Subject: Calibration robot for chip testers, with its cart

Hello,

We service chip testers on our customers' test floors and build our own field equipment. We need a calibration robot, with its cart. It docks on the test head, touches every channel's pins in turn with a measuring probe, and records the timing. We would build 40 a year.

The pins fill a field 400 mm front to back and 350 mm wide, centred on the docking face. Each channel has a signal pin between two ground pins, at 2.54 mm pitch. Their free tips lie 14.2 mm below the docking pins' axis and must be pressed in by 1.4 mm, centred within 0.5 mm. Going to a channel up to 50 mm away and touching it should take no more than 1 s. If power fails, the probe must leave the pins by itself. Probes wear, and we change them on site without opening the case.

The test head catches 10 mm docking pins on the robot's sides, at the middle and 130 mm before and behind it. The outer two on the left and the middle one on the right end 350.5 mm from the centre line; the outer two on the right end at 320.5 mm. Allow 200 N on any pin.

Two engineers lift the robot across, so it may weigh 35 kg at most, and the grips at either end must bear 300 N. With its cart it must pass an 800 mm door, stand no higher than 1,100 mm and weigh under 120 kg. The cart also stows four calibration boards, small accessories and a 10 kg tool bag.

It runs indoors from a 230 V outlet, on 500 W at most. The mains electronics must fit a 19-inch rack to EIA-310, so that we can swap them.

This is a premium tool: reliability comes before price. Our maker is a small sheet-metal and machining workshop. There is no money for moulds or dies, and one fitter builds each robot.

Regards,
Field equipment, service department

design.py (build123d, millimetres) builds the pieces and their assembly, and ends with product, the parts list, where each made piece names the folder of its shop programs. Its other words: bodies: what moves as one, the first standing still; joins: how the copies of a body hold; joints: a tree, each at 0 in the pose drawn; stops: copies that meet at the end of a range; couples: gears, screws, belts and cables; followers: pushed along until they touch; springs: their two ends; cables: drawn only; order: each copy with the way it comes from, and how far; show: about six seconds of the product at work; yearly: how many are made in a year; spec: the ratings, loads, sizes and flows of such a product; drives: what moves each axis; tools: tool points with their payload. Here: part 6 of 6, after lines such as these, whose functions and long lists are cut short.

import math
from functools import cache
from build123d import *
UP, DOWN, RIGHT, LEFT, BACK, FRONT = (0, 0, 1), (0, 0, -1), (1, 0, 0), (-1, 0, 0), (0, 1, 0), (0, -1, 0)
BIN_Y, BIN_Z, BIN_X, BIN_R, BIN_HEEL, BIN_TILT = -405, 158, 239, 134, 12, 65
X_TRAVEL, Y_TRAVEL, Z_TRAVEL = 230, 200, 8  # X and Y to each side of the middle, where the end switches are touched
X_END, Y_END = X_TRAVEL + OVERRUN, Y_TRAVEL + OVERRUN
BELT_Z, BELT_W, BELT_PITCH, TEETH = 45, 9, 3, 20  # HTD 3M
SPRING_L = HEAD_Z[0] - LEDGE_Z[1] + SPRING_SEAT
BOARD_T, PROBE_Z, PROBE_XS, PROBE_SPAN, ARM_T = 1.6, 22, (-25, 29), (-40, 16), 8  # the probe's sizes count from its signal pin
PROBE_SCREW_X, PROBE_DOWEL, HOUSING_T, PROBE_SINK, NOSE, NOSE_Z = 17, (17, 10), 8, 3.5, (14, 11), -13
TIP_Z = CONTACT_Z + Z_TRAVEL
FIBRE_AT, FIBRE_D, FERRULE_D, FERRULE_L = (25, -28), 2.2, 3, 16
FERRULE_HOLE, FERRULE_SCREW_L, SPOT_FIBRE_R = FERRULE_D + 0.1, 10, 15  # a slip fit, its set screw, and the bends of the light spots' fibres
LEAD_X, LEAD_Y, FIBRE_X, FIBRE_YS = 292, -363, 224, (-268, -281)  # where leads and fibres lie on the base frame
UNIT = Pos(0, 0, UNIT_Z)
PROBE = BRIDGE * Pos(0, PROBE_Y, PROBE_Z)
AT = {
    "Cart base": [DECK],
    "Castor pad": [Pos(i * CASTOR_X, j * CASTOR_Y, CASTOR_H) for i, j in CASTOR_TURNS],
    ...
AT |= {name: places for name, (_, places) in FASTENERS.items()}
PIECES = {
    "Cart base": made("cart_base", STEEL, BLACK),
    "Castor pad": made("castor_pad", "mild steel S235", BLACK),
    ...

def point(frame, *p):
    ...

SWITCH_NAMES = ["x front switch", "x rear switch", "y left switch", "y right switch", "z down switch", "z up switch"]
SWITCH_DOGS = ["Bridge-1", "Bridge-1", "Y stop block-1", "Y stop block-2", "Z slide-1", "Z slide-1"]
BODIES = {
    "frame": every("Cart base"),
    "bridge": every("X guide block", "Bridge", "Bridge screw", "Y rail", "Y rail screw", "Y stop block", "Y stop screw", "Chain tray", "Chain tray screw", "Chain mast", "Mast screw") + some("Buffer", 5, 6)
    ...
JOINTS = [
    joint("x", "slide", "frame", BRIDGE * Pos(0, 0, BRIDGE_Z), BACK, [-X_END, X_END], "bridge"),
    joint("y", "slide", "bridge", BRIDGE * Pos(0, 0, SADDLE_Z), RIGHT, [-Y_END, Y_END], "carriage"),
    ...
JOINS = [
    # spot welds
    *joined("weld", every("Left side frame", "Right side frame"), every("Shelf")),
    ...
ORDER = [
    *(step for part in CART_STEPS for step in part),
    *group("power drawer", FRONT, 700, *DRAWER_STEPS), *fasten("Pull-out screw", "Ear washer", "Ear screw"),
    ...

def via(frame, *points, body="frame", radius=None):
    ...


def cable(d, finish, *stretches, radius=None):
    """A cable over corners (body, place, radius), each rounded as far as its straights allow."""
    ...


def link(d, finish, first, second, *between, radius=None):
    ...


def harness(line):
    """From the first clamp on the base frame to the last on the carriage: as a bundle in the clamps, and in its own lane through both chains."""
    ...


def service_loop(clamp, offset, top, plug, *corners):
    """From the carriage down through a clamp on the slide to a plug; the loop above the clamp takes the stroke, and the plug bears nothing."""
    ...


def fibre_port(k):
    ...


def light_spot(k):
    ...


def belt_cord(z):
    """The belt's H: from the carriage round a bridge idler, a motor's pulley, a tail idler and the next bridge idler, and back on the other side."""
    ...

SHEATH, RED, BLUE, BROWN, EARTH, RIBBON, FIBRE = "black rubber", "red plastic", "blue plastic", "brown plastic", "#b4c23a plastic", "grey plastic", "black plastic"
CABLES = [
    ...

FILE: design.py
    link(FIBRE_D, FIBRE, fibre_port(3), light_spot(2), via(UNIT, (FIBRE_X + 6, -292, 1.5), (FIBRE_X + 6, -224, 1.5), (FIBRE_X, -204, 1.5), (FIBRE_X, 130, 1.5)), radius=SPOT_FIBRE_R),
    cable(FIBRE_D, FIBRE, fibre_port(0), via(UNIT, (130, FIBRE_YS[1], 1.5), (-170, FIBRE_YS[1], 1.5)), harness("fibre"),
          service_loop(1, 1.25, 106, (*FIBRE_AT, FERRULE_L - HOUSING_T), (-20, -85, 150), (27, -85, 150)), radius=25),
    *map(belt_cord, (-3.4, -1.1, 1.1, 3.4)),
]
TURN_PER_MM = 360 / (TEETH * BELT_PITCH)


def homing(axis, travel):
    """Onto the end switch, and slowly off it again."""
    return [{"move": {axis: -travel - 1}, "seconds": 1}, {"move": {axis: 4 - travel}, "seconds": 0.2}]


def touchdown(x, y, seconds):
    return [{"move": {"x": x, "y": y}, "seconds": seconds}, {"move": {"z": Z_TRAVEL}, "seconds": 0.2}, {"move": {"z": 0}, "seconds": 0.2}]


product = {
    "name": "Calibration robot for a chip tester, with its cart",
    "yearly": 40,
    "pieces": PIECES,
    "bodies": BODIES,
    "joins": JOINS,
    "joints": JOINTS,
    "stops": [
        {"joint": "x", "at": -X_END, "between": ["Bridge-1", "Buffer-1"]}, {"joint": "x", "at": X_END, "between": ["Bridge-1", "Buffer-2"]},
        {"joint": "y", "at": -Y_END, "between": ["Saddle-1", "Buffer-5"]}, {"joint": "y", "at": Y_END, "between": ["Saddle-1", "Buffer-6"]},
        {"joint": "z", "at": 0, "between": ["Z slide-1", "Damping pad-1"]}, {"joint": "z", "at": Z_TRAVEL, "between": ["Damper body-1", "Carriage plate-1"]},
        {"joint": "bin", "at": 0, "between": ["Accessory bin-1", "Bin stud-2"]}, {"joint": "bin", "at": BIN_TILT, "between": ["Accessory bin-1", "Bin stud-2"]},
    ],
    "couples": [
        {"follows": "rotor 1", "drive": "x", "ratio": TURN_PER_MM, "cable": True},
        {"follows": "rotor 2", "drive": "y", "ratio": TURN_PER_MM, "cable": True},
    ],
    "followers": [{"joint": name, "between": [f"Switch lever-{k}", dog], "toward": -1} for k, (name, dog) in enumerate(zip(SWITCH_NAMES, SWITCH_DOGS), 1)]
    + [{"joint": "damper", "between": ["Damper rod-1", "Carriage plate-1"], "toward": -1}],
    "springs": [{"copy": "Return spring-1", "from": ["carriage", point(AT["Return spring"][0], 0, 0, 0)], "to": ["probe", point(AT["Return spring"][0], 0, 0, SPRING_L)]}],
    # Both motors drive x, and both drive y: 0.67 N m each at speed on a radius of 9.55 give 140 N. Each is listed under one axis
    "drives": [
        {"joint": "x", "by": ["Motor stator-1", "Motor rotor-1"], "with": "y", "rated": 140, "peak": 240, "speed": 250, "brake": True},
        {"joint": "y", "by": ["Motor stator-2", "Motor rotor-2"], "with": "x", "rated": 140, "peak": 240, "speed": 250, "brake": True},
        # Down, 20 to 32 N and 2.3 N of weight less 7 to 10 N of springs leave 15 to 24 N for the damper: 50 to 80 mm/s. Held, 16 N stand against 10.5.
        {"joint": "z", "by": ["Solenoid case-1", "Solenoid plunger-1"], "rated": 20, "peak": 32, "speed": 80, "brake": False},
    ],
    "tools": [{"on": "Z slide-1", "at": point(PROBE, 0, 0, TIP_Z - PROBE_Z), "payload_kg": 0.3}],
    # Mains, 88 to 264 V, 7 A: inlet with its T8A fuse to the supply; earth to its own stud in the tray, and from two more to supply, panel, lid, platform and, by the trunk's plug, the unit's front panel.
    # 24 V, 21 A: supply to DC terminal; through the contactor and T5A to each motor controller; T4A through the trunk to the support board.
    # Stop: the contactor's coil, 24 V 0.1 A through the trunk, lies in series with the red button's break contact, a transistor that the docked tester's 5 V turns on,
    #   and an enable that the processor drops after a stop, and its watchdog when it hangs. Without it the motors are dead and the brakes close; the spring lifts the probe.
    #   The tester's switched outlet, and with it its emergency-off, cuts the whole robot.
    # 12 V 1 A (solenoid held, probe fan), 5 V 1 A (processor, logic, lamps, probe), +10 V 0.1 A and -10 V 20 mA (probe): converters on the support board.
    # Motors, 2.8 A a phase, with their brakes (24 V 0.2 A) and encoders (5 V): one controller and one hybrid cable each, through the trunk.
    # The data cable takes the serial line and two wired lines to both controllers. Each is sunk by a transistor, 10 mA an input, and a motor moves only while both carry current:
    #   IN_RANGE, while the break contacts of all four end switches are closed, and PROBE_UP, while the up switch's make contact is. A broken lead or a dead board stops the motors.
    # Homing takes one axis at a time. The processor reads which switch is open, commands the slow move away from it, and starts a one-shot that gives IN_RANGE back for 2 s at the most.
    # Solenoid: 24 V 1.2 A for a third of a second, from a second one-shot, then 12 V 0.6 A, which it bears for good; by the carriage cable through both chains, with the Y and Z switches.
    # X switches, fibre amplifier, button board, utility board: a socket each on the support board. Probe and fan: the probe cable, through both chains.
    # Calibration signal, 50 ohm throughout: its cable, a coupler and a pigtail to the support board, a matched track, coax through both chains, and a termination at the probe's chip.
    "cables": CABLES,
    "order": ORDER,
    "show": [
        *homing("x", X_TRAVEL), *homing("y", Y_TRAVEL),
        *touchdown(-120, 20, 0.9), *touchdown(100, 150, 0.9), *touchdown(200, -60, 0.9),
        {"move": {"x": 0, "y": 0, "bin": BIN_TILT, "door": 60}, "seconds": 1.2},
    ],
    "spec": {
        "size": [None, None, 960],
        "grams": 95000,
        "volts": 230,
        "watts": 500,
        "loads": [
            {"on": "Rear handle tube-1", "newtons": 300, "way": UP},  # the whole unit on one handle
            {"on": "Front handle tube-1", "newtons": 150, "way": UP},
            {"on": "Docking pin-1", "newtons": 200, "way": DOWN},
        ],
        "mates": [["Drawer panel-1", "rack 19"]],
    },
}
